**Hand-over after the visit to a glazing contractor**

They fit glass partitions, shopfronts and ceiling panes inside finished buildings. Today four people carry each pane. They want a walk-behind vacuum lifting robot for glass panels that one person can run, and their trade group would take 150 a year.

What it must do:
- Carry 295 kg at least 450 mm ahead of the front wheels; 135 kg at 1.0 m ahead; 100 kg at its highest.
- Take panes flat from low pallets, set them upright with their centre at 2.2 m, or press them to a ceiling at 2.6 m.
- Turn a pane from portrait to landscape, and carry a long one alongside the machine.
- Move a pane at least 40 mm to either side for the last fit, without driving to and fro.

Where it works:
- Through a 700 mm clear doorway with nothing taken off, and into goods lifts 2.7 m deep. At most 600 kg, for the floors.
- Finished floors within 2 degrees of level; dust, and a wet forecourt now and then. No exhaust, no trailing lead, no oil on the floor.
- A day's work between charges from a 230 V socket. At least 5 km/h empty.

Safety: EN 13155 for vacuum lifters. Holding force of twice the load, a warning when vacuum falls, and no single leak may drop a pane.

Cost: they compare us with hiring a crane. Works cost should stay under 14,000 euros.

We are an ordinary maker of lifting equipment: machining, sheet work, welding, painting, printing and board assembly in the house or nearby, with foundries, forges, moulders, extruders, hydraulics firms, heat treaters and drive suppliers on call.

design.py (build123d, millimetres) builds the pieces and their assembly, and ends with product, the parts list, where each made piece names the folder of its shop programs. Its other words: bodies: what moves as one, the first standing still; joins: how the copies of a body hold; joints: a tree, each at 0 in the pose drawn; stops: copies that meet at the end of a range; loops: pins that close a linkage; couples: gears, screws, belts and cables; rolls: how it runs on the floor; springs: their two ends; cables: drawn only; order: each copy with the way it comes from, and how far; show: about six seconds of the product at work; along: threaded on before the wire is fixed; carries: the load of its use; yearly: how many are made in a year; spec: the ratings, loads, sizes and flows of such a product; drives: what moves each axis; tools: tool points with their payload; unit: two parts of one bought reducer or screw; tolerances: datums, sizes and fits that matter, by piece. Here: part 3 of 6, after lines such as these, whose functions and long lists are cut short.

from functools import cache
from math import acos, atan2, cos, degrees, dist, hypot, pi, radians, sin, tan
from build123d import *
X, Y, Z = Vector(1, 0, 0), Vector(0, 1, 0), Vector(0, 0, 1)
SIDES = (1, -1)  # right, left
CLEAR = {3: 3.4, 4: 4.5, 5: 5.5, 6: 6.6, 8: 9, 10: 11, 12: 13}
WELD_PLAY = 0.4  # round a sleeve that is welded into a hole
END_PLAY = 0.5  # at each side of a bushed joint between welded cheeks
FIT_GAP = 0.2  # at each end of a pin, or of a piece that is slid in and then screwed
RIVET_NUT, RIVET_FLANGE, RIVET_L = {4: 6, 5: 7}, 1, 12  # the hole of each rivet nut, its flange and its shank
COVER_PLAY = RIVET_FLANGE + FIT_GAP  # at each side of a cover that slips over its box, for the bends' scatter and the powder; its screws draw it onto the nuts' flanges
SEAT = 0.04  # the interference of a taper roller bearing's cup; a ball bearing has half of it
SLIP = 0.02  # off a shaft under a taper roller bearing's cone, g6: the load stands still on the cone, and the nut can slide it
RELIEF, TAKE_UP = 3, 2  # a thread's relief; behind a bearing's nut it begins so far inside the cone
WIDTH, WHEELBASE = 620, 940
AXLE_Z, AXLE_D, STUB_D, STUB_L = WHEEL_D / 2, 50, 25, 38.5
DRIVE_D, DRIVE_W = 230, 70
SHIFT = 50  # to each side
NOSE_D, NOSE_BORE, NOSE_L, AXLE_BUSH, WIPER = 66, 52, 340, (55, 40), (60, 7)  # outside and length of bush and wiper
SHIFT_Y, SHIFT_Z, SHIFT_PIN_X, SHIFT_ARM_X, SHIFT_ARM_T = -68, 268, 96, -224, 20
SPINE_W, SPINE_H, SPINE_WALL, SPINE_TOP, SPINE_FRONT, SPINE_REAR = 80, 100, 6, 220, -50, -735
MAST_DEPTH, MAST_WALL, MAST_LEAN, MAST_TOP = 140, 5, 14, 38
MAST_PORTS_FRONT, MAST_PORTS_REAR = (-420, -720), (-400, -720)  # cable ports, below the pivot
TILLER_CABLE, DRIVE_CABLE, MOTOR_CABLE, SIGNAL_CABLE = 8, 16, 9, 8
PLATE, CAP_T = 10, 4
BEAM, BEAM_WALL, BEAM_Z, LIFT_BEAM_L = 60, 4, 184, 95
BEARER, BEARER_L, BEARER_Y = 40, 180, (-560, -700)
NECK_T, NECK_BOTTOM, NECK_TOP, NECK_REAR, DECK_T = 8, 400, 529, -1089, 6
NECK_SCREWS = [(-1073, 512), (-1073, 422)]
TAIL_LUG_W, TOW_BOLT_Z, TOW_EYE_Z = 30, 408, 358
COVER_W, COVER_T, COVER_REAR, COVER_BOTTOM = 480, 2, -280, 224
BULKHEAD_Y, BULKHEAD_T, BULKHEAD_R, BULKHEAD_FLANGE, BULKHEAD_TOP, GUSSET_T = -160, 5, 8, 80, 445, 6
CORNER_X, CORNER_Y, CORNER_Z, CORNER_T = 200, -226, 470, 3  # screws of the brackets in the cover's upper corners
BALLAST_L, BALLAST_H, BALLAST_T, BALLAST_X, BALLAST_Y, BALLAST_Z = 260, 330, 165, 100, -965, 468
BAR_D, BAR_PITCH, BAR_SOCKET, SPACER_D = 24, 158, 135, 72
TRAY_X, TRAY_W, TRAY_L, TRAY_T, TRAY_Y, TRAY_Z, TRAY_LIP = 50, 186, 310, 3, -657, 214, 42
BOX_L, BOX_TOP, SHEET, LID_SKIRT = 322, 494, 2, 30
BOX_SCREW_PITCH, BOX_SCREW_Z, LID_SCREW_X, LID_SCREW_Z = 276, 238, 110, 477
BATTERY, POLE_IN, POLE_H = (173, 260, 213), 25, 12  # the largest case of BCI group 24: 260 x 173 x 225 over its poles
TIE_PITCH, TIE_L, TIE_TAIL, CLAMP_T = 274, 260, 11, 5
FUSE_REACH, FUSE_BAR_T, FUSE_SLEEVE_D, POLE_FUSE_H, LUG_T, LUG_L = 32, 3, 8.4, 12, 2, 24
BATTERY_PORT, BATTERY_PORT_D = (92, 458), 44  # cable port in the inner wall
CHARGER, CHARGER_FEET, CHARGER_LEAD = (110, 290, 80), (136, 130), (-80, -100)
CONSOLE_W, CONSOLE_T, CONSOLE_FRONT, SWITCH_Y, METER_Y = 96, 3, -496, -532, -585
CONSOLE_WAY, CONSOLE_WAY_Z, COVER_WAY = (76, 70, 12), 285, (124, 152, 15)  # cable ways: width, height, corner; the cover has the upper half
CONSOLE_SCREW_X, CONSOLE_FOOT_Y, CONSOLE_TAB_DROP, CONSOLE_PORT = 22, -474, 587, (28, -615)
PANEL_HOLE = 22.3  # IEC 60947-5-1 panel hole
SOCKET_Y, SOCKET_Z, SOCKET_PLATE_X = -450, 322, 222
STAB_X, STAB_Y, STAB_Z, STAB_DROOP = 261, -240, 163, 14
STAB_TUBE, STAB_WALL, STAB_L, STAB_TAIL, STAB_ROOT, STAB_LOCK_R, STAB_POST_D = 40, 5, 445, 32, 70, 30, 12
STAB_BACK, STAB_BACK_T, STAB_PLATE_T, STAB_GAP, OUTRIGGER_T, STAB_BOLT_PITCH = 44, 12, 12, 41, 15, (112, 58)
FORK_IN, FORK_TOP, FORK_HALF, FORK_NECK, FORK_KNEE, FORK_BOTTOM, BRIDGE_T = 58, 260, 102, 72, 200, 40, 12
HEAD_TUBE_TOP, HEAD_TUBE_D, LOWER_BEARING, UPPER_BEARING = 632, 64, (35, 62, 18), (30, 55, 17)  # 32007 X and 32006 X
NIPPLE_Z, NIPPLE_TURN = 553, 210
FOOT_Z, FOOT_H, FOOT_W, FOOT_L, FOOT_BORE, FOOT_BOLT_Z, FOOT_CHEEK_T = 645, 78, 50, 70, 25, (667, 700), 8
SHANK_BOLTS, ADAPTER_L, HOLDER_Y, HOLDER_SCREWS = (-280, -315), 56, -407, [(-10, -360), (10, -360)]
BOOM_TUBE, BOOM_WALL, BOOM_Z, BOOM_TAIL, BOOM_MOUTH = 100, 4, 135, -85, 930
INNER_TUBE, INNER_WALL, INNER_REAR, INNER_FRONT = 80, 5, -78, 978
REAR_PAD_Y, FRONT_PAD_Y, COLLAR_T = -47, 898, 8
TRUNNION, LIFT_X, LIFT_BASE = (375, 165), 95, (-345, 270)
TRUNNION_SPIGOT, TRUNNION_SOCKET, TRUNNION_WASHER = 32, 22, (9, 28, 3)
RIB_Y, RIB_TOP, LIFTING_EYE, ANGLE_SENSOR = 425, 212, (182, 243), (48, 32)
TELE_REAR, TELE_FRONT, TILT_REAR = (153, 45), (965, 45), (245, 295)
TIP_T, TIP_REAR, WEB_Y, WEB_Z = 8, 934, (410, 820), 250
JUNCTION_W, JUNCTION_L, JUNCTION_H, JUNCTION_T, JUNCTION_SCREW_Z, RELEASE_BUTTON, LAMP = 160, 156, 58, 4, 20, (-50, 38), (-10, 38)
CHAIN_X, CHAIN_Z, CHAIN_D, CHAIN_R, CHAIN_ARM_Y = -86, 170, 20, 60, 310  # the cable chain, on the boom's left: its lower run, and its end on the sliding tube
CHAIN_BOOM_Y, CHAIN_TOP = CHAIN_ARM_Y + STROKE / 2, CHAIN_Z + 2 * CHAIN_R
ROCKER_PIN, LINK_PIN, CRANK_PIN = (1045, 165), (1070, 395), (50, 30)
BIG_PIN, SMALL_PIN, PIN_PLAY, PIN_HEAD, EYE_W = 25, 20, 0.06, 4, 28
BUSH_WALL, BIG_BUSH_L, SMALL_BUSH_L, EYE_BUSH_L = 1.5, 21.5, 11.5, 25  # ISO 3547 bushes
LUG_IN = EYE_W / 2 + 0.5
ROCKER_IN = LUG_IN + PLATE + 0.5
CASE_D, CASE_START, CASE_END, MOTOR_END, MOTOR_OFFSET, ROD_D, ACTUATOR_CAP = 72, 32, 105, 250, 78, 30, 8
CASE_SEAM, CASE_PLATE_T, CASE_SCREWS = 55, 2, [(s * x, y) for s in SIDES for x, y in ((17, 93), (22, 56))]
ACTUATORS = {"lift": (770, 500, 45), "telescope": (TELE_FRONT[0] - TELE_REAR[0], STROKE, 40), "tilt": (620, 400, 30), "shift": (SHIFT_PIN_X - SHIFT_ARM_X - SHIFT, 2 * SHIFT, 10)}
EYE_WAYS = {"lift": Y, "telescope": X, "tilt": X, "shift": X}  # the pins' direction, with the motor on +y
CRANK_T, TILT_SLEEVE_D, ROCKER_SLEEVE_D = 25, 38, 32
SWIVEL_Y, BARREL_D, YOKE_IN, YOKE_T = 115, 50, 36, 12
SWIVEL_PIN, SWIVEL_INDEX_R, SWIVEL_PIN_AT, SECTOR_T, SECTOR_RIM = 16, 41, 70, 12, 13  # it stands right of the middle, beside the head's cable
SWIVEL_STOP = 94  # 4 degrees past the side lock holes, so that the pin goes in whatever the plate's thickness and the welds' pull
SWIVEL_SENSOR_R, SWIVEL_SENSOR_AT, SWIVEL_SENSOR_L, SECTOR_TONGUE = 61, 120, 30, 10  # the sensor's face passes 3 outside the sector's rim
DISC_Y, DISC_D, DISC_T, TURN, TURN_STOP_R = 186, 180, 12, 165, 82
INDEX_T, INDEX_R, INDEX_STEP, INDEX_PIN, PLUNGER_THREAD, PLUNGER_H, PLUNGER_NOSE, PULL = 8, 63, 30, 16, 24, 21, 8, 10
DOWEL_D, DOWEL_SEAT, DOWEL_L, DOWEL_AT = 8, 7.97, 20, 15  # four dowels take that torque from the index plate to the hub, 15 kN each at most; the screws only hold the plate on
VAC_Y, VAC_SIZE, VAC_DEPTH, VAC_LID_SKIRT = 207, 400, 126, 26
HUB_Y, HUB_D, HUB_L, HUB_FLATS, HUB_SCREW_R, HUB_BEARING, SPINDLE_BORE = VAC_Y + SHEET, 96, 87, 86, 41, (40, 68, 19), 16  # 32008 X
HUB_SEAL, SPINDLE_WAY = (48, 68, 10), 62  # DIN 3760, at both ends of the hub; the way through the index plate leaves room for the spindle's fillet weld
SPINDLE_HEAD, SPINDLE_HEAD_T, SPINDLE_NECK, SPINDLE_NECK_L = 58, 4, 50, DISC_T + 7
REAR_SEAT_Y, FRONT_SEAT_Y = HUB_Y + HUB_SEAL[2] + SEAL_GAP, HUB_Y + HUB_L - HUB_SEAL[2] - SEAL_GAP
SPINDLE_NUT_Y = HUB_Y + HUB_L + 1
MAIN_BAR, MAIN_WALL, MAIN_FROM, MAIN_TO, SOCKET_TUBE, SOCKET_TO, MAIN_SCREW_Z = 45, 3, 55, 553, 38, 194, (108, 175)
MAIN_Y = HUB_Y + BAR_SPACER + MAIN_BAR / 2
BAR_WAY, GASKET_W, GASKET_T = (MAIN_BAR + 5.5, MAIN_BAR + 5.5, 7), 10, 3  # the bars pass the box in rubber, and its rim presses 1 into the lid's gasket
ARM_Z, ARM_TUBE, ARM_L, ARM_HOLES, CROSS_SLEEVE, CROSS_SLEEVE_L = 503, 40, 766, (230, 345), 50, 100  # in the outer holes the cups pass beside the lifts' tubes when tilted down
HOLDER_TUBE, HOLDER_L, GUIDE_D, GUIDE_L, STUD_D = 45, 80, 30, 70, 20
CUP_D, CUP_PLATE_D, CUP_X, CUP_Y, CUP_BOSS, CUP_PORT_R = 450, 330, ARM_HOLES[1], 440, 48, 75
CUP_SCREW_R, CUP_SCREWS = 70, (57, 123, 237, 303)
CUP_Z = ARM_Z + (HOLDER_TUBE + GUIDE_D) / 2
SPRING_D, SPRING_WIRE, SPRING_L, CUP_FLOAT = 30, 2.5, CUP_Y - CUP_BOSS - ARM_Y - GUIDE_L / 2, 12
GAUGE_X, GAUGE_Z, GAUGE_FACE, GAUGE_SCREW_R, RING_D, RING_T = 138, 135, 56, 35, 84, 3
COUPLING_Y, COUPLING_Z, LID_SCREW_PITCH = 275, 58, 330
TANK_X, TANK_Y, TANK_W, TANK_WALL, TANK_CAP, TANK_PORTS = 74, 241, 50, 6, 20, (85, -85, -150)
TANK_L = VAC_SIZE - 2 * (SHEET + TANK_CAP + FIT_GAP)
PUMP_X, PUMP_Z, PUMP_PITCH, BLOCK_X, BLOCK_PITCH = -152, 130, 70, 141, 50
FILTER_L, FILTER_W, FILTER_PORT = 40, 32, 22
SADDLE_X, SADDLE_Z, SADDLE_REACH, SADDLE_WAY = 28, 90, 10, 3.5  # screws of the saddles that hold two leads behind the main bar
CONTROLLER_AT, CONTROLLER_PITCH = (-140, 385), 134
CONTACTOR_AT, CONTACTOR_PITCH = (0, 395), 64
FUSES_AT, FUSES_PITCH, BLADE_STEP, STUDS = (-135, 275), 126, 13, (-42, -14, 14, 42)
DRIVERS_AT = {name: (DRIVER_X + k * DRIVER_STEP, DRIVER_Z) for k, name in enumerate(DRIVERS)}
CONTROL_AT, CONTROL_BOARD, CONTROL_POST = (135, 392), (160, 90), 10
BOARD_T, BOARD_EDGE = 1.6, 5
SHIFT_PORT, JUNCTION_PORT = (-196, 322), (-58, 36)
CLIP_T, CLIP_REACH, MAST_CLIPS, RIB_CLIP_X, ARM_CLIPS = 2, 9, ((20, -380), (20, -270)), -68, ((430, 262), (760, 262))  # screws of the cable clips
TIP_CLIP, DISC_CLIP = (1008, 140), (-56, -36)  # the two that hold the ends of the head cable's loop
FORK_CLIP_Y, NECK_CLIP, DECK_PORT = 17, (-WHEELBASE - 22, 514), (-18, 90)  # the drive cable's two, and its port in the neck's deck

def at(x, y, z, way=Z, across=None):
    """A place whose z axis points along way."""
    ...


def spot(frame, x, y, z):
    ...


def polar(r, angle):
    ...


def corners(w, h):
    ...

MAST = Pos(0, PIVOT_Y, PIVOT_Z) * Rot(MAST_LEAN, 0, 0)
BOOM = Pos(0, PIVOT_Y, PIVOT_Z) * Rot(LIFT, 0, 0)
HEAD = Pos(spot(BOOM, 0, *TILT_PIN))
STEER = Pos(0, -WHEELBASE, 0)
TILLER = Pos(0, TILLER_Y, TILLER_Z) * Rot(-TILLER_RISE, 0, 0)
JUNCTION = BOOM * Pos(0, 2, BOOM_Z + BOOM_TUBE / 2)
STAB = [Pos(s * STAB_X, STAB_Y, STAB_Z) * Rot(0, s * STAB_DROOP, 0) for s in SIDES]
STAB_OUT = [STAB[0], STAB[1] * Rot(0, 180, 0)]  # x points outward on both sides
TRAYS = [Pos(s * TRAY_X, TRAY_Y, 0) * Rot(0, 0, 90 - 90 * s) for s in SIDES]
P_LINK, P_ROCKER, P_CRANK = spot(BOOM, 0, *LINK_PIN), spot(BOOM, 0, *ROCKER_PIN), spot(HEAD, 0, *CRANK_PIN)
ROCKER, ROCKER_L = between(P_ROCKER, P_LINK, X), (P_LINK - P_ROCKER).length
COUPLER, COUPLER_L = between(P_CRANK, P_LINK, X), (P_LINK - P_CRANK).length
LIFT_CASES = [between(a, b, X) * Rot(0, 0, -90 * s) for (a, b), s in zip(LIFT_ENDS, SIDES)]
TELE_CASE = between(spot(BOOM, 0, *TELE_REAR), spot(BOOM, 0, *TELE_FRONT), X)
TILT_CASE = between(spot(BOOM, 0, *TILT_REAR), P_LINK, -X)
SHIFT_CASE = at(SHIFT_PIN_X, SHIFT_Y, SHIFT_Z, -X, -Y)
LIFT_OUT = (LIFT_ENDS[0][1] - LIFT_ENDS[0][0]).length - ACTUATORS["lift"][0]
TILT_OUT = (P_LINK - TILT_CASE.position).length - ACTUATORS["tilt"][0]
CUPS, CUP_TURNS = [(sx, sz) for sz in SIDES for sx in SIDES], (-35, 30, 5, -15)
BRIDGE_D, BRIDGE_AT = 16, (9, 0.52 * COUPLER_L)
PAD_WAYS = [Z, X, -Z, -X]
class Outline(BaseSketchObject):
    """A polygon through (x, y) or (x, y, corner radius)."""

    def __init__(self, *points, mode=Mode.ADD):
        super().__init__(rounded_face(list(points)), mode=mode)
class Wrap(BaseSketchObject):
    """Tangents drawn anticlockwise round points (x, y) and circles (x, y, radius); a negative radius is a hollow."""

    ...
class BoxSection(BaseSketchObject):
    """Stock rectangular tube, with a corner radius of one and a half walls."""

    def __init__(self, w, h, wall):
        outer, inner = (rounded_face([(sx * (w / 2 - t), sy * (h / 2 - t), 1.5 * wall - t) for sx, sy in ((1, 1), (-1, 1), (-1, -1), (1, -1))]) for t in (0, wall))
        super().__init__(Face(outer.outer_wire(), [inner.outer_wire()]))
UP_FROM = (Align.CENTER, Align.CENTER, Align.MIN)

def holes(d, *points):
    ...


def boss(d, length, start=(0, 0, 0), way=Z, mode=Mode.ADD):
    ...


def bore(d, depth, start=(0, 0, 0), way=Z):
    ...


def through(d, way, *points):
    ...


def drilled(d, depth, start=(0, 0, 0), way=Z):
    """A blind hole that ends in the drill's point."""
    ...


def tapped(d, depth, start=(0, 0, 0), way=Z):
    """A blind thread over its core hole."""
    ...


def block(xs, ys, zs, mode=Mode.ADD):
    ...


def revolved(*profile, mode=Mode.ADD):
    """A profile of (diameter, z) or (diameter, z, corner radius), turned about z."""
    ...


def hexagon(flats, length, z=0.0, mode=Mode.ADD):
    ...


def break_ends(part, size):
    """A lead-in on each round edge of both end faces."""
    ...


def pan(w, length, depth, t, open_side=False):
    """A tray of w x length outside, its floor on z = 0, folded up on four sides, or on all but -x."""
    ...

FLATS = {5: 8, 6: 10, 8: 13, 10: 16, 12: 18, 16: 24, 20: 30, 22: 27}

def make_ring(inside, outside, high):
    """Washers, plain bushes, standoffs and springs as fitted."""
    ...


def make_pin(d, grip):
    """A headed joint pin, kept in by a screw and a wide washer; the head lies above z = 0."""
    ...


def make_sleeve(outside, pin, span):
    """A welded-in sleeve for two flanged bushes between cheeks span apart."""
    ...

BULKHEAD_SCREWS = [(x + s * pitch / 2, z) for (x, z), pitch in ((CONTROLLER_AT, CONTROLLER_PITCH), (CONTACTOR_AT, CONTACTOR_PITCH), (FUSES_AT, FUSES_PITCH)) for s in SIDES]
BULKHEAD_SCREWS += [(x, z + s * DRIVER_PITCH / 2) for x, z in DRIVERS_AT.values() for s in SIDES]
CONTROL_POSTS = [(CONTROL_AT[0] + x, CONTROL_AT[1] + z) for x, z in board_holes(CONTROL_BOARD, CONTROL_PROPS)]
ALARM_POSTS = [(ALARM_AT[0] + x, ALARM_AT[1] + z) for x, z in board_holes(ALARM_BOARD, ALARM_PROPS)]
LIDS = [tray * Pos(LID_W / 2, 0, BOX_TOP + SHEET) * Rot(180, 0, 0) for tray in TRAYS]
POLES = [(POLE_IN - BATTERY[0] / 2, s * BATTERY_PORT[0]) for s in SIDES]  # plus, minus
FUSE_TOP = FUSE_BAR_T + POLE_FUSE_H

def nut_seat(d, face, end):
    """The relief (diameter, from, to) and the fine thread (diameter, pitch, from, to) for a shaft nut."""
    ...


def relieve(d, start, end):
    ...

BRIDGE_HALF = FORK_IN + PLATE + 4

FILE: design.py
# ---------------------------------------------------------------- linear actuators: z along the rod from the rear pin, the motor on +y

def eye_cut(z, pin, reach):
    """Two flats and the bush's seat."""
    for s in SIDES:
        with Locations(at(*(Z * z + pin * (s * EYE_W / 2)), s * pin, Z)):
            Box(2 * reach, 44, 10, align=UP_FROM, mode=Mode.SUBTRACT)
    through(SMALL_PIN + 2 * BUSH_WALL, pin, (0, 0, z))


@cache
def make_actuator_case():
    with BuildPart() as part:
        with BuildSketch(Plane.XY.offset(CASE_START)):
            Wrap((0, 0, CASE_D / 2), (0, MOTOR_OFFSET, CASE_D / 2))
        extrude(amount=CASE_END - CASE_START)
        fillet(part.edges().group_by(Axis.Z)[0], 9)
        with BuildSketch(Plane.XY.offset(CASE_END)):
            Wrap((0, MOTOR_OFFSET, CASE_D / 2), (-18, 29, 5), (18, 29, 5))
        extrude(amount=MOTOR_END - CASE_END)
        fillet(part.edges().group_by(Axis.Z)[-1], 4)
        with BuildSketch(Plane.XY.offset(CASE_START + 9)):
            Wrap((0, 0, CASE_D / 2 - 3), (0, MOTOR_OFFSET, CASE_D / 2 - 3))
        extrude(amount=CASE_END - CASE_START - 13, mode=Mode.SUBTRACT)
        bore(64, MOTOR_END - CASE_END, (0, MOTOR_OFFSET, CASE_END - 4))
        bore(36, 9, (0, 0, CASE_START))
        bore(19, 4, (0, 0, CASE_END - 4))
        boss(16, 10, (0, 36, MOTOR_END))  # cable gland
        with BuildSketch(Plane.XY.offset(CASE_SEAM)):  # the seam of the gearbox's cover
            Wrap((0, 0, CASE_D / 2 + 1), (0, MOTOR_OFFSET, CASE_D / 2 + 1))
            Wrap((0, 0, CASE_D / 2 - 0.8), (0, MOTOR_OFFSET, CASE_D / 2 - 0.8), mode=Mode.SUBTRACT)
        extrude(amount=1.2, mode=Mode.SUBTRACT)
        for x, y in CASE_SCREWS:  # the heads of its screws
            boss(7, 2, (x, y, CASE_START), -Z)
            bore(3, 2, (x, y, CASE_START), -Z)
    return part.part


@cache
def make_actuator_eye(kind):
    """The rear eye, which holds the thrust bearing and takes the screw's load past the case."""
    with BuildPart() as part:
        revolved((0, -18), (36, -18, 6), (36, CASE_START + 9), (52, CASE_START + 9), (52, 64), (40, 64), (40, 52), (34, 52), (34, CASE_START + 6), (0, CASE_START + 6))
        eye_cut(0, EYE_WAYS[kind], 26)
        with BuildSketch(Plane.XY.offset(CASE_START)):  # the bright plate on the gearbox's cover
            right = [(27, -27, 26), (27, 44, 10), (9, 48, 6), (9, 74, 8)]
            Outline(*right, *[(-p[0], *p[1:]) for p in right[::-1]])
            holes(6, (0, 63))
        extrude(amount=-CASE_PLATE_T)
    return part.part


def make_eye_bush():  # ISO 3547, PTFE-lined
    return make_ring(SMALL_PIN + 0.04, SMALL_PIN + 2 * BUSH_WALL, EYE_BUSH_L)


@cache
def make_actuator_motor():
    """DC motor with its pinion, the load brake and the compound gear: 20 to 1 with the screw's wheel."""
    with BuildPart() as part:
        boss(64, 125, (0, MOTOR_OFFSET, CASE_END))
        boss(44, 14, (0, MOTOR_OFFSET, CASE_END + 125))  # brake and position sensor
        boss(10.2, 17, (0, MOTOR_OFFSET, CASE_END), -Z)
        boss(62, 9, (0, 42, 89))
        boss(19.6, 19, (0, 42, 70))
        boss(8, CASE_END - CASE_START - 13, (0, 42, CASE_START + 9))
    return part.part


def cap_foot(kind):
    closed, _, proud = ACTUATORS[kind]
    return closed - proud - ACTUATOR_CAP


@cache
def make_actuator_screw(kind):
    """The ball screw, 5 lead, with its gear wheel and the nut that holds the bearing; its groove is left out"""
    with BuildPart() as part:
        revolved((0, 41), (23, 41), (23, 52), (17, 52), (17, 64), (23, 64), (23, 72), (64, 72), (64, 86), (18, 86), (18, cap_foot(kind) - 30), (0, cap_foot(kind) - 30))
    return part.part


@cache
def make_actuator_tube(kind):
    with BuildPart() as part:
        with BuildSketch(Plane.XY.offset(CASE_END)):
            RectangleRounded(48, 48, 7)
            with PolarLocations(24, 4):
                Rectangle(3, 6, mode=Mode.SUBTRACT)
            holes(38, (0, 0))
        extrude(amount=cap_foot(kind) - CASE_END)
    return part.part


@cache
def make_actuator_cap():
    """With the rod's wiper."""
    with BuildPart() as part:
        with BuildSketch():
            RectangleRounded(48, 48, 7)
            holes(ROD_D + 0.1, (0, 0))
        extrude(amount=ACTUATOR_CAP)
        with Locations(*[(x, y, ACTUATOR_CAP) for x, y in corners(35, 35)]):
            Hole(3, 2)
    return part.part


@cache
def make_actuator_rod(kind):
    """The rod with its nut, drawn closed."""
    closed, stroke, proud = ACTUATORS[kind]
    with BuildPart() as part:
        boss(37.9, cap_foot(kind) - stroke - CASE_END, (0, 0, CASE_END))
        boss(ROD_D, closed - CASE_END, (0, 0, CASE_END))
        bore(18.2, cap_foot(kind) - 28 - CASE_END, (0, 0, CASE_END))
        if kind == "shift":
            bore(12, 24, (0, 0, closed), -Z)
        else:
            revolved((0, closed - 24), (ROD_D, closed - 24), (36, closed - 20), (36, closed + 18, 6), (0, closed + 18))
            eye_cut(closed, EYE_WAYS[kind], 26)
    return part.part


# ---------------------------------------------------------------- tilt linkage and wrist

def make_rocker_plate():
    """Hollowed at its front edge, where it passes the tilt pin's sleeve."""
    with BuildPart() as part:
        with BuildSketch(Plane.YZ):
            Wrap((0, 0, 26), (41, 50, -30), (0, ROCKER_L, 20), (-2, 80, 28))
            holes(ROCKER_SLEEVE_D + WELD_PLAY, (0, 0))
            holes(SMALL_PIN, (0, ROCKER_L))
        extrude(amount=PLATE / 2, both=True)
    return part.part


def make_rocker_sleeve():
    return make_sleeve(ROCKER_SLEEVE_D, SMALL_PIN, INNER_TUBE)


def make_coupler():
    with BuildPart() as part:
        with BuildSketch(Plane.YZ):
            Wrap((0, 0, 19), (-120, 0.62 * COUPLER_L, 150), (0, COUPLER_L, 21), (-158, 0.62 * COUPLER_L, -150))
            holes(SMALL_PIN, (0, 0))
            holes(SMALL_PIN + 2 * BUSH_WALL, (0, COUPLER_L))
            holes(BRIDGE_D + WELD_PLAY, BRIDGE_AT)
        extrude(amount=PLATE / 2, both=True)
    return part.part


def make_coupler_bridge():
    with BuildPart() as part:
        Cylinder(BRIDGE_D / 2, 2 * (LUG_IN + PLATE - 3))
    return part.part


def make_crank_plate():  # the yoke's shoulders stop on its sides
    front, tooth = SWIVEL_Y - BARREL_D / 2, -YOKE_IN - YOKE_T
    with BuildPart() as part:
        with BuildSketch(Plane.YZ):
            Wrap((0, 0, 34), (front - 24, tooth + 4, 4), (front, tooth), (front, YOKE_IN - 2), (*CRANK_PIN, 25))
            holes(TILT_SLEEVE_D + WELD_PLAY, (0, 0))
            holes(SMALL_PIN + 2 * BUSH_WALL, CRANK_PIN)
        extrude(amount=CRANK_T / 2, both=True)
    return part.part


def make_tilt_sleeve():
    return make_sleeve(TILT_SLEEVE_D, BIG_PIN, INNER_TUBE)


def make_swivel_barrel():
    return make_sleeve(BARREL_D, BIG_PIN, 2 * YOKE_IN)


SWIVEL_LOCK, SWIVEL_SENSOR = polar(SWIVEL_INDEX_R, SWIVEL_PIN_AT), polar(SWIVEL_SENSOR_R, SWIVEL_SENSOR_AT)


def make_swivel_sector():
    """Welded round the barrel and to both sides of the crank plate. Only its tongue reaches under the sensor, while the head looks ahead within 5 degrees."""
    right, ahead, left = (polar(SWIVEL_INDEX_R, SWIVEL_PIN_AT + turn) for turn in (-90, 0, 90))
    with BuildPart() as part:
        with BuildSketch():
            Wrap(*[(*p, SECTOR_RIM) for p in (right, ahead, polar(SWIVEL_INDEX_R, SWIVEL_SENSOR_AT), left)], (-22, -30, 6), (22, -30, 6))
            RectangleRounded(SWIVEL_SENSOR_R + 4, SECTOR_TONGUE, 2, rotation=SWIVEL_SENSOR_AT, align=(Align.MIN, Align.CENTER))
            holes(SWIVEL_PIN, right, ahead, left)
            holes(BARREL_D + WELD_PLAY, (0, 0))
            Rectangle(CRANK_T + WELD_PLAY, BARREL_D, align=(Align.CENTER, Align.MAX), mode=Mode.SUBTRACT)
        extrude(amount=SECTOR_T / 2, both=True)
    return part.part


def make_yoke_plate(sensor=False):
    """Its shoulders slope away, and meet the crank plate a little past a quarter turn each way."""
    front, slope = DISC_Y - SWIVEL_Y, radians(SWIVEL_STOP - 90)
    root = CRANK_T / 2 / cos(slope)
    shoulder = root + 42 * tan(slope)
    with BuildPart() as part:
        with BuildSketch():
            Outline((0, root), (42, shoulder, 3), (42, 40, 30), (50, front), (-50, front), (-42, 40, 30), (-42, shoulder, 3))
            with Locations((0, 8)):
                SlotCenterToCenter(16, BARREL_D - 2, rotation=90)
            holes(BIG_PIN, (0, 0))
            holes(SWIVEL_PIN, SWIVEL_LOCK)
            if sensor:
                holes(8, SWIVEL_SENSOR)
        extrude(amount=YOKE_T / 2, both=True)
    return part.part


def make_swivel_sensor():  # M8 x 1, with its collar on z = 0 and its face flush with the yoke plate's inside
    with BuildPart() as part:
        boss(8, SWIVEL_SENSOR_L, (0, 0, -YOKE_T))
        hexagon(FLATS[8], 4)
    return part.part


def make_upper_yoke():
    return make_yoke_plate(sensor=True)


def make_lower_yoke():
    return make_yoke_plate()


def make_wrist_disc():
    with BuildPart() as part:
        with BuildSketch(Plane.XZ):
            Circle(DISC_D / 2)
            holes(SPINDLE_NECK + WELD_PLAY, (0, 0))
            holes(PLUNGER_THREAD, (INDEX_R, 0))
            holes(5, DISC_CLIP)
            holes(8, (0, TURN_STOP_R))
        extrude(amount=-DISC_T)
    return part.part


SPINDLE_L = SPINDLE_NUT_Y + 12 - DISC_Y
SPINDLE_RELIEF, SPINDLE_THREAD = nut_seat(HUB_BEARING[0], SPINDLE_NUT_Y - DISC_Y, SPINDLE_L)  # M40 x 1.5


def make_spindle():  # hollow for the head's cable
    """Its head stops it square on the disc's back: fillets of 4 behind and 5 in front carry the head's 760 N m at 53 MPa. Seal track and cone seat are ground after welding."""
    with BuildPart() as part:
        boss(SPINDLE_HEAD, SPINDLE_HEAD_T, way=-Z)
        boss(SPINDLE_NECK, SPINDLE_NECK_L)
        boss(HUB_SEAL[0], REAR_SEAT_Y - DISC_Y)
        chamfer(part.edges().group_by(Axis.Z)[-1], 1)
        boss(HUB_BEARING[0] - SLIP, SPINDLE_RELIEF[1])
        boss(HUB_BEARING[0] - 2 * SLIP, SPINDLE_L)
        relieve(*SPINDLE_RELIEF)
        through(SPINDLE_BORE, Z, (0, 0, 0))
        chamfer(part.edges().filter_by(GeomType.CIRCLE).group_by(Axis.Z)[-1], 1)
        chamfer(part.faces().sort_by(Axis.Z)[0].inner_wires().edges(), 2)
    return part.part


def make_seal_sleeve():  # between the front cone and its nut; the front seal runs on it
    with BuildPart() as part:
        boss(HUB_SEAL[0], SPINDLE_NUT_Y - FRONT_SEAT_Y)
        through(HUB_BEARING[0], Z, (0, 0, 0))
        break_ends(part, 0.6)
    return part.part


# ---------------------------------------------------------------- vacuum head

HUB_SCREWS = [polar(HUB_SCREW_R, 45 + 90 * k) for k in range(4)]
HUB_DOWELS = [polar(HUB_SCREW_R, half + s * DOWEL_AT) for half in (0, 180) for s in SIDES]


def make_hub():
    with BuildPart() as part:
        boss(HUB_D, HUB_L)
        bore(60, HUB_L)
        bore(HUB_BEARING[1] - SEAT, REAR_SEAT_Y + HUB_BEARING[2] - HUB_Y)
        bore(HUB_BEARING[1] - SEAT, HUB_Y + HUB_L - FRONT_SEAT_Y + HUB_BEARING[2], (0, 0, HUB_L), -Z)
        break_ends(part, 0.8)
        for s in SIDES:
            block((-HUB_D, HUB_D), (s * HUB_FLATS / 2, s * HUB_D), (0, HUB_L), Mode.SUBTRACT)
        for x, y in HUB_SCREWS:
            tapped(6, 14, (x, y, 0))
        for x, y in HUB_DOWELS:
            drilled(DOWEL_SEAT, 13, (x, y, 0))
    return part.part


def make_hub_dowel():  # ISO 8734
    with BuildPart() as part:
        boss(DOWEL_D, DOWEL_L)
        break_ends(part, 0.5)
    return part.part


def make_hub_socket():
    with BuildPart() as part:
        with BuildSketch(Plane.XY.offset(HUB_FLATS / 2)):
            RectangleRounded(SOCKET_TUBE, SOCKET_TUBE, 2)
        extrude(amount=SOCKET_TO - HUB_FLATS / 2)
        for z in MAIN_SCREW_Z:
            tapped(8, 20, (0, -SOCKET_TUBE / 2, z), Y)
    return part.part


def make_index_plate():
    """Its tooth meets the disc's stop screw at the ends of the rotation."""
    tooth = 180 - TURN - degrees(atan2(4, TURN_STOP_R))
    with BuildPart() as part:
        with BuildSketch(Plane.XZ):
            Circle(TURN_STOP_R - 5)
            Outline((0, 0), (*polar(TURN_STOP_R + 6, -90 - tooth), 2), (*polar(TURN_STOP_R + 6, -90 + tooth), 2))
            holes(SPINDLE_WAY, (0, 0))
            holes(DOWEL_D, *HUB_DOWELS)
            holes(INDEX_PIN + 0.2, *[polar(INDEX_R, a) for a in range(-150, 151, INDEX_STEP)])
        extrude(amount=-INDEX_T)
        with Locations(*[at(x, 0, z, -Y) for x, z in HUB_SCREWS]):
            CounterSinkHole(CLEAR[6] / 2, 6.8, INDEX_T, 90)
    return part.part


GAUGE_SCREWS = [polar(GAUGE_SCREW_R, 120 * k) for k in range(3)]
PUMP_SCREWS = [(PUMP_X, sz * PUMP_Z + s * PUMP_PITCH / 2) for sz in SIDES for s in SIDES]
SADDLE_SCREWS = corners(2 * SADDLE_X, 2 * SADDLE_Z)
VAC_LID_SIZE, VAC_LID_SCREW = VAC_SIZE + 2 * (SHEET + COVER_PLAY), VAC_DEPTH - 13  # its screws, from the box's back
VAC = HEAD * at(0, VAC_Y, 0, Y, X)  # z forward, y down


def make_vacuum_box():
    """z forward from its back; it is the same above and below. The reliefs in its corners drain it, and let the pumps' exhaust out."""
    with BuildPart() as part:
        pan(VAC_SIZE, VAC_SIZE, VAC_DEPTH, SHEET)
        with BuildSketch(Plane.XZ):
            with Locations((0, MAIN_Y - VAC_Y)):
                RectangleRounded(*BAR_WAY)
        extrude(amount=VAC_SIZE / 2, both=True, mode=Mode.SUBTRACT)
        bore(PANEL_HOLE, VAC_SIZE, (0, 0, COUPLING_Y - VAC_Y), -X)  # for the siren
        with BuildSketch():
            Circle(SPINDLE_WAY / 2)
            for d, points in ((CLEAR[6], HUB_SCREWS), (CLEAR[8], HUB_DOWELS + [(0, s * z) for s in SIDES for z in MAIN_SCREW_Z]), (4.2, ALARM_POSTS),
                              (CLEAR[4], PUMP_SCREWS + SADDLE_SCREWS + [(BLOCK_X, s * BLOCK_PITCH / 2) for s in SIDES]), (GAUGE_FACE + 0.5, [(GAUGE_X, s * GAUGE_Z) for s in SIDES]),
                              (CLEAR[4], [(GAUGE_X + x, s * GAUGE_Z + y) for s in SIDES for x, y in GAUGE_SCREWS])):
                with Locations(*points):
                    Circle(d / 2)
        extrude(amount=SHEET, mode=Mode.SUBTRACT)
        through(16.3, X, *[(0, s * COUPLING_Z, COUPLING_Y - VAC_Y) for s in SIDES])
        through(CLEAR[6], Y, *[(s * TANK_X, 0, TANK_Y - VAC_Y) for s in SIDES])
        through(RIVET_NUT[5], Y, *[(s * LID_SCREW_PITCH / 2, 0, VAC_LID_SCREW) for s in SIDES])
    return part.part


def make_vacuum_lid():
    with BuildPart() as part:
        pan(VAC_LID_SIZE, VAC_LID_SIZE, VAC_LID_SKIRT, SHEET)
        through(CLEAR[5], Y, *[(s * LID_SCREW_PITCH / 2, 0, VAC_DEPTH + 2 * SHEET - VAC_LID_SCREW) for s in SIDES])
    return part.part


def make_lid_gasket():
    with BuildPart() as part:
        with BuildSketch():
            Rectangle(VAC_SIZE, VAC_SIZE)
            Rectangle(VAC_SIZE - 2 * GASKET_W, VAC_SIZE - 2 * GASKET_W, mode=Mode.SUBTRACT)
        extrude(amount=GASKET_T)
    return part.part


def make_gauge_ring():
    with BuildPart() as part:
        with BuildSketch():
            Circle(RING_D / 2)
            holes(GAUGE_FACE + 0.5, (0, 0))
            holes(CLEAR[4], *GAUGE_SCREWS)
        extrude(amount=RING_T)
    return part.part


def make_gauge():
    """63 mm vacuum gauge; its dial looks along +z, and its flange lies under z = 0."""
    dial = SHEET + RING_T + 1
    with BuildPart() as part:
        revolved((0, -42), (10, -42), (10, -28), (63, -28), (63, -5), (80, -5), (80, 0), (GAUGE_FACE, 0), (GAUGE_FACE, dial + 2), (GAUGE_FACE - 4, dial + 2), (GAUGE_FACE - 4, dial), (0, dial))
        through(4, Z, *[(x, y, 0) for x, y in GAUGE_SCREWS])
        with BuildSketch(Plane.XY.offset(dial)):
            with PolarLocations(21, 11, -45, 270, endpoint=True):
                Rectangle(5, 1)
        extrude(amount=-0.4, mode=Mode.SUBTRACT)
        bore(2, 4, (0, 0, dial), -Z)
    return part.part


def make_gauge_needle():
    with BuildPart() as part:
        with BuildSketch():
            Wrap((-6, 0, 2.2), (19, 0, 0.5))
        extrude(amount=0.8)
        boss(2, 4, way=-Z)
    return part.part


def make_tank_tube():  # half a litre; the fittings seal on its flat face
    with BuildPart() as part:
        with BuildSketch():
            BoxSection(TANK_W, TANK_W, TANK_WALL)
        extrude(amount=TANK_L / 2, both=True)
        for z in TANK_PORTS:
            bore(10, TANK_W, (0, 0, z), Y)  # M10 x 1
    return part.part


def make_tank_cap():
    with BuildPart() as part:
        Box(TANK_W - 5, TANK_W - 5, TANK_CAP, align=UP_FROM)
        tapped(6, 12, (0, 0, TANK_CAP), -Z)
    return part.part


def make_pump():
    with BuildPart() as part:
        Box(50, PUMP_PITCH + 20, 8, align=UP_FROM)
        boss(42, 62, (0, -48, 27), Y)
        block((-26, 26), (14, 48), (8, 66))
        chamfer(part.edges().group_by(Axis.Z)[-1], 4)
        boss(8, 12, (0, 31, 66))
        for s in SIDES:
            bore(4, 7, (0, s * PUMP_PITCH / 2, 0))
    return part.part

@cache
def make_tank_part(kind):  # screwed into a port of tank or filter, with their shoulder and its captive seal on z = 0
    outlet = {"switch": 0, "valve": 17, "check": 26, "elbow": 16}[kind]
    with BuildPart() as part:
        boss(10, 6, way=-Z)
        hexagon(14, 6)
        if kind == "switch":
            revolved((0, 6), (24, 6), (24, 30, 3), (10, 30), (10, 36), (0, 36))
        elif kind == "valve":
            block((-13, 13), (-13, 13), (6, 28))
            block((-11, 11), (-15, 15), (28, 54))
            bore(10, 9, (13, 0, outlet), -X)
        else:
            block((-8, 8), (-8, 8), (6, outlet + 8))
            boss(11, 12, (8, 0, outlet), X)
        if kind != "switch":
            bore(6, 20, (0, 0, outlet), X)
        bore(5, outlet + 9, (0, 0, -6))
    return part.part


def make_filter():  # on the cups' side of its element are two outlets, and the ports of gauge and alarm switch
    with BuildPart() as part:
        boss(10, 7, way=-Z)
        revolved((0, 0), (14, 0), (14, 5), (28, 5), (28, 12), (0, 12))
        block((-14, 14), (-FILTER_W / 2, FILTER_W / 2), (12, FILTER_L))
        boss(11, 48, (-24, 0, FILTER_PORT), X)
        through(5, Z, (0, 0, 0))
        through(6, X, (0, 0, FILTER_PORT))
        bore(5, FILTER_W, (0, 0, FILTER_PORT), Y)
        bore(10, 7, (0, FILTER_W / 2, FILTER_PORT), -Y)
        bore(10, 7, (0, 0, FILTER_L), -Z)
    return part.part


def make_lead_saddle():  # its screw stands at the origin, and the lead runs along x
    with BuildPart() as part:
        block((-4.5, 4.5), (-4.5, SADDLE_REACH + 4.5), (0, 8))
        through(4, Z, (0, 0, 0))
        through(4.4, X, (0, SADDLE_REACH, SADDLE_WAY))
    return part.part


def make_coupling():
    """Bulkhead quick coupling with its plug, NW 7.2; it has no shut-off, so gauge and alarm show a hose that is left off."""
    with BuildPart() as part:
        hexagon(19, 7)
        revolved((5, -22), (11, -22), (11, -14), (16, -14), (16, 0), (14, 0), (14, 20), (18, 20), (18, 38), (12, 38), (12, 46), (15, 46), (15, 56), (5, 56))
        through(5, Z, (0, 0, 0))
    return part.part


def make_main_bar():
    with BuildPart() as part:
        with BuildSketch(Plane.XY.offset(MAIN_FROM)):
            BoxSection(MAIN_BAR, MAIN_BAR, MAIN_WALL)
        extrude(amount=MAIN_TO - MAIN_FROM)
        for z in MAIN_SCREW_Z:
            bore(CLEAR[8], MAIN_BAR, (0, 0, z), -Y)
        through(CLEAR[8], X, (0, 0, ARM_Z))
    return part.part


def make_bar_plug():  # keeps rain out of the main bar
    inside = MAIN_BAR - 2 * MAIN_WALL
    with BuildPart() as part:
        with BuildSketch():
            RectangleRounded(MAIN_BAR, MAIN_BAR, 1.5 * MAIN_WALL)
        extrude(amount=3)
        with BuildSketch():
            RectangleRounded(inside, inside, MAIN_WALL / 2)
            Rectangle(inside - 5, inside - 5, mode=Mode.SUBTRACT)
        extrude(amount=-12)
    return part.part


@cache
def make_slider(size, length):
    """A sleeve that slides on the next smaller tube, with a cross hole for its pin."""
    with BuildPart() as part:
        with BuildSketch():
            BoxSection(size, size, 2)
        extrude(amount=length / 2, both=True)
        through(8.2, X, (0, 0, 0))
    return part.part


def make_cross_sleeve():
    return make_slider(CROSS_SLEEVE, CROSS_SLEEVE_L)


def make_cup_sleeve():
    return make_slider(HOLDER_TUBE, HOLDER_L)


def make_cross_arm():
    with BuildPart() as part:
        with BuildSketch(Plane.YZ):
            BoxSection(ARM_TUBE, ARM_TUBE, 3)
        extrude(amount=ARM_L / 2, both=True)
        through(CLEAR[8], Y, *[(s * x, 0, 0) for s in SIDES for x in ARM_HOLES])
    return part.part


def make_stud_guide():
    with BuildPart() as part:
        Cylinder(GUIDE_D / 2, GUIDE_L)
        through(STUD_D, Z, (0, 0, 0))
        break_ends(part, 0.6)
    return part.part


STUD_L = GUIDE_L + SPRING_L
STUD_THREADS = ((12, -24, 0), (16, STUD_L, STUD_L + 22))
STUD_RELIEFS = ((9.6, -RELIEF, 0), (13.2, STUD_L, STUD_L + RELIEF))


def make_cup_stud():
    with BuildPart() as part:
        boss(STUD_D - 0.1, STUD_L)
        boss(SPRING_D - 2 * SPRING_WIRE - 1, SPRING_L - CUP_FLOAT, (0, 0, GUIDE_L + CUP_FLOAT))
        for d, start, end in STUD_THREADS:
            boss(d, end - start, (0, 0, start))
        for relief in STUD_RELIEFS:
            relieve(*relief)
        break_ends(part, 1.2)
    return part.part


def make_cup_spring():
    return make_ring(SPRING_D - 2 * SPRING_WIRE, SPRING_D, SPRING_L)


def make_cup_plate():
    """z backward from the glass; the hose's push-in fitting stands on +y."""
    with BuildPart() as part:
        revolved((0, 12), (CUP_PLATE_D, 12), (CUP_PLATE_D, 21), (CUP_PLATE_D - 8, 24), (170, 24), (164, 27), (60, 27, 6), (50, CUP_BOSS, 3), (16, CUP_BOSS), (16, 22), (0, 22))
        boss(18, 10, (0, CUP_PORT_R, 24))
        boss(13, CUP_BOSS - 24, (0, CUP_PORT_R, 24))
        through(6, Z, (0, CUP_PORT_R, 0))  # the passage through the fitting
        for angle in CUP_SCREWS:  # the heads of the screws that hold the seal
            boss(10, 3, (*polar(CUP_SCREW_R, angle), 27))
            bore(4, 2, (*polar(CUP_SCREW_R, angle), 30), -Z)
    return part.part


def make_cup_seal():
    with BuildPart() as part:
        revolved((CUP_D - 150, 12), (CUP_D - 150, 4), (CUP_D - 50, 4), (CUP_D - 20, 0), (CUP_D, 0), (CUP_D, 3, 1), (CUP_D - 40, 11, 40), (CUP_PLATE_D + 16, 19, 4), (CUP_PLATE_D, 19), (CUP_PLATE_D, 12))
    return part.part


# ---------------------------------------------------------------- where each copy stands; a fastener's z axis points the way it comes from

def up(frames, z):
    return [frame * Pos(0, 0, z) for frame in frames]


def both_sides(frame, x, y, z):
    """Two places that face outward, right and left."""
    return [frame * at(s * x, y, z, s * X, s * Y) for s in SIDES]


def pair(frame, x, y=0.0, z=0.0):
    return [frame * Pos(s * x, y, z) for s in SIDES]


def on_bulkhead(x, z):
    return at(x, BULKHEAD_Y - BULKHEAD_T, z, -Y, X)


def behind_box(x, z):
    return HEAD * at(x, VAC_Y, z, -Y, X)


def on_left(x, y, z):
    """On a left face of the boom, with x forward."""
    return BOOM * at(x, y, z, -X, Y)


HERE, FLIP = Pos(), Rot(180, 0, 0)
DRIVE = at(0, -WHEELBASE, DRIVE_D / 2, X, Z)
BOOM_FACES = [BOOM * Pos(0, 0, BOOM_Z) * at(0, 0, 0, way, Y.cross(way)) for way in PAD_WAYS]
PAD_SEATS = [face * Pos(0, FRONT_PAD_Y, BOOM_TUBE / 2 - BOOM_WALL) * FLIP for face in BOOM_FACES] + [face * Pos(0, REAR_PAD_Y, INNER_TUBE / 2) for face in BOOM_FACES]
TANKS = [HEAD * Pos(s * TANK_X, TANK_Y, 0) * Rot(0, 90 - 90 * s, 0) for s in SIDES]
TANK_PARTS = [[tank * at(0, TANK_W / 2, z, Y, X) for tank in TANKS] for z in TANK_PORTS]
FILTERS = [valve * at(13, 0, 17, X, Y) for valve in TANK_PARTS[0]]
VAC_LID = VAC * Pos(0, 0, VAC_DEPTH + 2 * SHEET) * FLIP
GAUGES = [behind_box(GAUGE_X, s * GAUGE_Z) for s in SIDES]
CUP_AXES = [HEAD * at(sx * CUP_X, 0, sz * CUP_Z, Y) for sx, sz in CUPS]
CUP_FACES = [HEAD * at(sx * CUP_X, CUP_Y, sz * CUP_Z, -Y, X) * Rot(0, 0, turn) for (sx, sz), turn in zip(CUPS, CUP_TURNS)]
COUPLINGS = [HEAD * at(sx * VAC_SIZE / 2, COUPLING_Y, sz * COUPLING_Z, sx * X, Z) for sx, sz in CUPS]
BAR_ENDS = [HEAD * Pos(0, MAIN_Y, 0) * Rot(0, 90 - 90 * s, 0) for s in SIDES]
LID_SCREWS = [tray * at(LID_SCREW_X, s * BOX_L / 2, LID_SCREW_Z, s * Y) for tray in TRAYS for s in SIDES]
CHARGER_SCREWS = [LIDS[1] * at(x, y, 0, -Z) for x, y in corners(*CHARGER_FEET)]
VAC_LID_SCREWS = [HEAD * at(sx * LID_SCREW_PITCH / 2, VAC_Y + VAC_LID_SCREW, sz * VAC_SIZE / 2, sz * Z) for sx, sz in CUPS]
JUNCTION_SCREWS = [JUNCTION * at(0, s * JUNCTION_L / 2, JUNCTION_SCREW_Z, s * Y) for s in SIDES]
TIES = [tray * Pos(TRAY_W / 2, s * TIE_PITCH / 2, TRAY_Z) for tray in TRAYS for s in SIDES]
ROLLERS = [frame * at(0, -STAB_L, 0, -Y) for frame in STAB]
TILLER_BOLTS = [TILLER * at(0, y, 0, X) for y in SHANK_BOLTS]
PANELS = [Pos(0, SWITCH_Y, BOX_TOP + SHEET), Pos(0, METER_Y, BOX_TOP + SHEET), at(SOCKET_PLATE_X + CAP_T / 2, SOCKET_Y, SOCKET_Z, X), JUNCTION * at(JUNCTION_W / 2, *LAMP, X)]
PANELS += both_sides(JUNCTION, JUNCTION_W / 2, *RELEASE_BUTTON) + [HEAD * at(-VAC_SIZE / 2, COUPLING_Y, 0, -X)]
BOX_SCREWS = [tray * at(TRAY_W, s * BOX_SCREW_PITCH / 2, BOX_SCREW_Z, X) for tray in TRAYS for s in SIDES]
BATTERIES = [tray * Pos(TRAY_W / 2, 0, TRAY_Z + TRAY_T) for tray in TRAYS]
# The left battery is turned round, so the poles are: right plus (front, +24 V), right minus (rear), left plus (rear), left minus (front, 0 V). The link joins the rear ones
POLE_TOPS = [Pos(spot(battery, x, y, BATTERY[2] + POLE_H)) for battery in BATTERIES for x, y in POLES]
FUSE_STUD = POLE_TOPS[0] * Pos(FUSE_REACH, 0, 0)
LUGS = [place * Rot(0, 0, turn) for place, turn in zip(up([FUSE_STUD], FUSE_TOP) + POLE_TOPS[1:], (180, 70, 110, 0))]
CORNERS = [Pos(s * (COVER_W / 2 - COVER_T), COVER_REAR + COVER_T, CORNER_Z) * Rot(0, 90 - 90 * s, 0) for s in SIDES]
TRUNNION_FLOORS = both_sides(BOOM, LIFT_X - LUG_IN - TRUNNION_SOCKET, *TRUNNION)
LOAD_PINS = both_sides(HERE, LIFT_X + LUG_IN + PLATE, *LIFT_BASE)
KEEPER = BOOM * at(BOOM_TUBE / 2 + PLATE, 0, 0, X, Y)
CHAIN_ENDS = [on_left(-BOOM_TUBE / 2, CHAIN_BOOM_Y, CHAIN_Z), on_left(-INNER_TUBE / 2 - TIP_T, CHAIN_ARM_Y, CHAIN_TOP)]
NIPPLE = STEER * at(*polar(HEAD_TUBE_D / 2, NIPPLE_TURN), NIPPLE_Z, polar(1, NIPPLE_TURN))
# Each cable clip: what it holds across, and its places
CLIPS = {"Loom clip": (20, [MAST * at(-SPINE_W / 2, *p, -X, Y) for p in MAST_CLIPS]),
         "Twin clip": (18, [BOOM * at(RIB_CLIP_X, RIB_Y + PLATE / 2, RIB_TOP, Z, -X)]),
         "Drive clip": (DRIVE_CABLE, [STEER * at(-BRIDGE_HALF, FORK_CLIP_Y, FORK_TOP + BRIDGE_T / 2, -X, -Y), at(-SPINE_W / 2 - NECK_T, *NECK_CLIP, -X, Y)]),
         "Arm clip": (SIGNAL_CABLE, [*[BOOM * at(-INNER_TUBE / 2 - TIP_T, *p, -X, -Z) for p in ARM_CLIPS], BOOM * at(-INNER_TUBE / 2 - TIP_T, *TIP_CLIP, -X, -Y),
                                     HEAD * at(DISC_CLIP[0], DISC_Y, DISC_CLIP[1], -Y, -X)])}
CASES = {"lift": LIFT_CASES, "telescope": [TELE_CASE], "tilt": [TILT_CASE], "shift": [SHIFT_CASE]}
ROD_OUT = {"lift": LIFT_OUT, "telescope": 0, "tilt": TILT_OUT, "shift": SHIFT}
CHEEK_SPAN, FOOT_SPAN, STAB_SPAN = INNER_TUBE + 2 * TIP_T, FOOT_W + 2 * FOOT_CHEEK_T, STAB_GAP + 2 * STAB_PLATE_T

# Each joint pin: its diameter, its grip, and the middles of its joints, with z toward the screw
PINS = {
    "Pivot pin": (BIG_PIN, BOOM_TUBE + 2 * PLATE, [BOOM * at(-2 * FIT_GAP, 0, 0, X)]),
    "Wrist pin": (BIG_PIN, CHEEK_SPAN, [HEAD * at(0, 0, 0, X), HEAD * at(0, SWIVEL_Y, 0, -Z)]),
    "Telescope pin": (SMALL_PIN, BOOM_TUBE + 2 * PLATE, [BOOM * at(0, *TELE_REAR, X)]),
    "Cheek pin": (SMALL_PIN, CHEEK_SPAN, [BOOM * at(0, *p, X) for p in (TELE_FRONT, TILT_REAR, ROCKER_PIN)]),
    "Link pin": (SMALL_PIN, 2 * (ROCKER_IN + PLATE), [at(*P_LINK, X)]),
    "Short pin": (SMALL_PIN, 2 * (LUG_IN + PLATE), [at(SHIFT_PIN_X, SHIFT_Y, SHIFT_Z, Y), at(*P_CRANK, X)]),
    "Stabiliser pivot": (SMALL_PIN, STAB_SPAN, STAB),
}
PIN_ENDS = {name: up(middles, grip / 2 + 2 * FIT_GAP) for name, (_, grip, middles) in PINS.items()}
BIG_ENDS = PIN_ENDS["Wrist pin"]
SMALL_ENDS = [end for name in ("Telescope pin", "Cheek pin", "Link pin", "Short pin", "Stabiliser pivot") for end in PIN_ENDS[name]]
BUSH_FACE = INNER_TUBE / 2 - BUSH_WALL - END_PLAY


def make_pivot_pin():
    return make_pin(*PINS["Pivot pin"][:2])


def make_wrist_pin():
    return make_pin(*PINS["Wrist pin"][:2])


def make_telescope_pin():
    return make_pin(*PINS["Telescope pin"][:2])


def make_cheek_pin():
    return make_pin(*PINS["Cheek pin"][:2])


def make_link_pin():
    return make_pin(*PINS["Link pin"][:2])


def make_short_pin():
    return make_pin(*PINS["Short pin"][:2])


def make_stabiliser_pivot():
    return make_pin(*PINS["Stabiliser pivot"][:2])


places = {
    "Spine": [Pos(0, SPINE_FRONT, SPINE_TOP - SPINE_H / 2)],
    "Spine cap": [at(0, y, SPINE_TOP - SPINE_H / 2, s * Y, -s * X) for y, s in zip((SPINE_FRONT, SPINE_REAR), SIDES)],
    "Nose plate": pair(HERE, (SPINE_W + PLATE) / 2, 0, AXLE_Z),
    "Nose tube": [at(0, 0, AXLE_Z, X)],
    "Mast": [MAST], "Mast cap": up([MAST], MAST_TOP), "Pivot sleeve": [MAST * at(0, 0, 0, X)],
    "Neck plate": pair(HERE, (SPINE_W + NECK_T) / 2), "Neck deck": up([STEER], NECK_TOP), "Head tube": up([STEER], NECK_BOTTOM),
    "Lift beam": both_sides(HERE, SPINE_W / 2, LIFT_BASE[0], BEAM_Z),
    "Lift lug": [at(s * (LIFT_X + side * (LUG_IN + PLATE / 2)), *LIFT_BASE, X, Y) for s in SIDES for side in SIDES],
    "Outrigger beam": [Pos(s * SPINE_W / 2, STAB_Y, BEAM_Z) * Rot(0, 0, 90 - 90 * s) for s in SIDES],
    "Outrigger plate": [frame * Pos(-STAB_BACK - STAB_BACK_T, 0, 0) for frame in STAB_OUT],
    "Bearer": [place for y in BEARER_Y for place in both_sides(HERE, SPINE_W / 2, y, TRAY_Z - BEARER / 2)],
    "Battery tray": TRAYS, "Socket plate": [Pos(SPINE_W / 2 + BEARER_L, 0, 0)],
    "Bulkhead": [Pos(0, BULKHEAD_Y, 0)], "Bulkhead gusset": [Pos(0, BULKHEAD_Y - BULKHEAD_T, SPINE_TOP)],
    "Cover floor": [Pos(0, BULKHEAD_Y - BULKHEAD_T, COVER_BOTTOM)],
    "Shift lug": [at(SHIFT_PIN_X, SHIFT_Y + s * (LUG_IN + PLATE / 2), SHIFT_Z, -Y, X) for s in SIDES],
    "Axle bush": both_sides(HERE, NOSE_L / 2 - WIPER[1] - AXLE_BUSH[1], 0, AXLE_Z), "Axle wiper": both_sides(HERE, NOSE_L / 2 - WIPER[1], 0, AXLE_Z),
    "Pivot bush": both_sides(MAST, BOOM_TUBE / 2 - BUSH_WALL - END_PLAY, 0, 0),
    "Tow plate": [Pos(0, NECK_REAR, 0)], "Tow lug": pair(HERE, (SPINE_W - PLATE) / 2 - FIT_GAP),
    "Neck screw": [place for p in NECK_SCREWS for place in both_sides(HERE, SPINE_W / 2 + NECK_T, *p)],
    "Tow washer": [at(0, NECK_REAR - NECK_T, TOW_BOLT_Z, -Y)], "Tow bolt": [at(0, NECK_REAR - NECK_T - 3, TOW_BOLT_Z, -Y)], "Tow nut": [at(0, NECK_REAR, TOW_BOLT_Z, Y)],
    "Ballast": both_sides(HERE, BALLAST_X, BALLAST_Y, BALLAST_Z),
    "Ballast bar": [at(0, BALLAST_Y + s * BAR_PITCH / 2, BALLAST_Z, X) for s in SIDES],
    "Ballast spacer": [place for s in SIDES for place in both_sides(HERE, SPINE_W / 2 + NECK_T, BALLAST_Y + s * BAR_PITCH / 2, BALLAST_Z)],
    "Ballast screw": [place for s in SIDES for place in both_sides(HERE, BALLAST_X + BALLAST_T, BALLAST_Y + s * BAR_PITCH / 2, BALLAST_Z)],
    "Battery": BATTERIES,
    "Battery clamp": up(BATTERIES, BATTERY[2]),
    "Tie rod": up(TIES, TIE_L - TIE_TAIL), "Tie nut": up(TIES, TRAY_T + BATTERY[2] + CLAMP_T) + [tie * FLIP for tie in TIES],
    "Battery box": TRAYS, "Battery lid": LIDS[:1], "Charger lid": LIDS[1:],
    "Box screw": up(BOX_SCREWS, SHEET), "Tray nut": [place * FLIP for place in up(BOX_SCREWS, -TRAY_T)],
    "Fuse bar": [FUSE_STUD], "Fuse insulator": [FUSE_STUD], "Fuse stud": [FUSE_STUD], "Pole fuse": up([FUSE_STUD], FUSE_BAR_T), "Fuse nut": up([FUSE_STUD], FUSE_TOP + LUG_T),
    "Cable lug": LUGS, "Pole screw": up(POLE_TOPS[:1], FUSE_BAR_T) + up(POLE_TOPS[1:], LUG_T),
    "Box nut": LID_SCREWS, "Lid screw": up(LID_SCREWS, SHEET + COVER_PLAY),
    "Charger nut": [place * FLIP for place in up(CHARGER_SCREWS, -SHEET)], "Charger screw": up(CHARGER_SCREWS, SHEET),
    "Charger": [LIDS[1] * Rot(0, 180, 0)],
    "Console": [HERE], "Console grommet": pair(HERE, *CONSOLE_PORT, BOX_TOP + SHEET), "Lid grommet": [LIDS[1] * at(*CHARGER_LEAD, 0, -Z)],
    "Mast grommet": [MAST * at(0, MAST_DEPTH / 2, z, Y) for z in MAST_PORTS_FRONT], "Frame grommet": [on_bulkhead(*SHIFT_PORT)],
    **{name: [MAST * at(0, -MAST_DEPTH / 2, z, -Y)] for name, z in zip(("Cable gland", "Drive gland"), MAST_PORTS_REAR)},
    "Tray grommet": both_sides(HERE, TRAY_X + TRAY_T, TRAY_Y + BATTERY_PORT[0], BATTERY_PORT[1]),
    "Deck grommet": [STEER * Pos(*DECK_PORT, NECK_TOP + DECK_T)],
    "Way grommet": [at(0, CONSOLE_FRONT, CONSOLE_WAY_Z, Y, X)], "Cover grommet": [at(0, COVER_REAR, COVER_BOTTOM, -Y, X)],
    **{name: frames for name, (_, frames) in CLIPS.items()}, "Clip screw": up([frame for _, frames in CLIPS.values() for frame in frames], CLIP_T),
    "Arm screw": [BOOM * at(INNER_TUBE / 2 + TIP_T, *ARM_CLIPS[0], X)],  # in the right cheek's spare clip hole
    "Junction grommet": [JUNCTION * at(JUNCTION_PORT[0], JUNCTION_L / 2, JUNCTION_PORT[1], Y)],
    "Console screw": pair(HERE, CONSOLE_SCREW_X, CONSOLE_FOOT_Y, SPINE_TOP + CONSOLE_T) + [MAST * at(s * CONSOLE_SCREW_X, MAST_DEPTH / 2 + CONSOLE_T, -CONSOLE_TAB_DROP, Y) for s in SIDES],
    "Main switch": [PANELS[0] * Rot(0, 0, 90)], "Battery meter": PANELS[1:2], "Pendant socket": PANELS[2:3], "Warning lamp": PANELS[3:4], "Release button": PANELS[4:6], "Siren": PANELS[6:],
    "Panel nut": [panel * Pos(0, 0, -t) * FLIP for panel, t in zip(PANELS, (CONSOLE_T, CONSOLE_T, CAP_T, SHEET, SHEET, SHEET, SHEET))],
    "Traction controller": [on_bulkhead(*CONTROLLER_AT)], "Contactor": [on_bulkhead(*CONTACTOR_AT)], "Fuse block": [on_bulkhead(*FUSES_AT)],
    "Motor driver": [on_bulkhead(*p) for p in DRIVERS_AT.values()], "Bulkhead screw": up([on_bulkhead(*p) for p in BULKHEAD_SCREWS], 4),
    "Control post": [on_bulkhead(*p) for p in CONTROL_POSTS],
    "Control board": up([on_bulkhead(*CONTROL_AT)], CONTROL_POST),
    "Control board screw": up([on_bulkhead(*p) for p in CONTROL_POSTS], CONTROL_POST + BOARD_T),
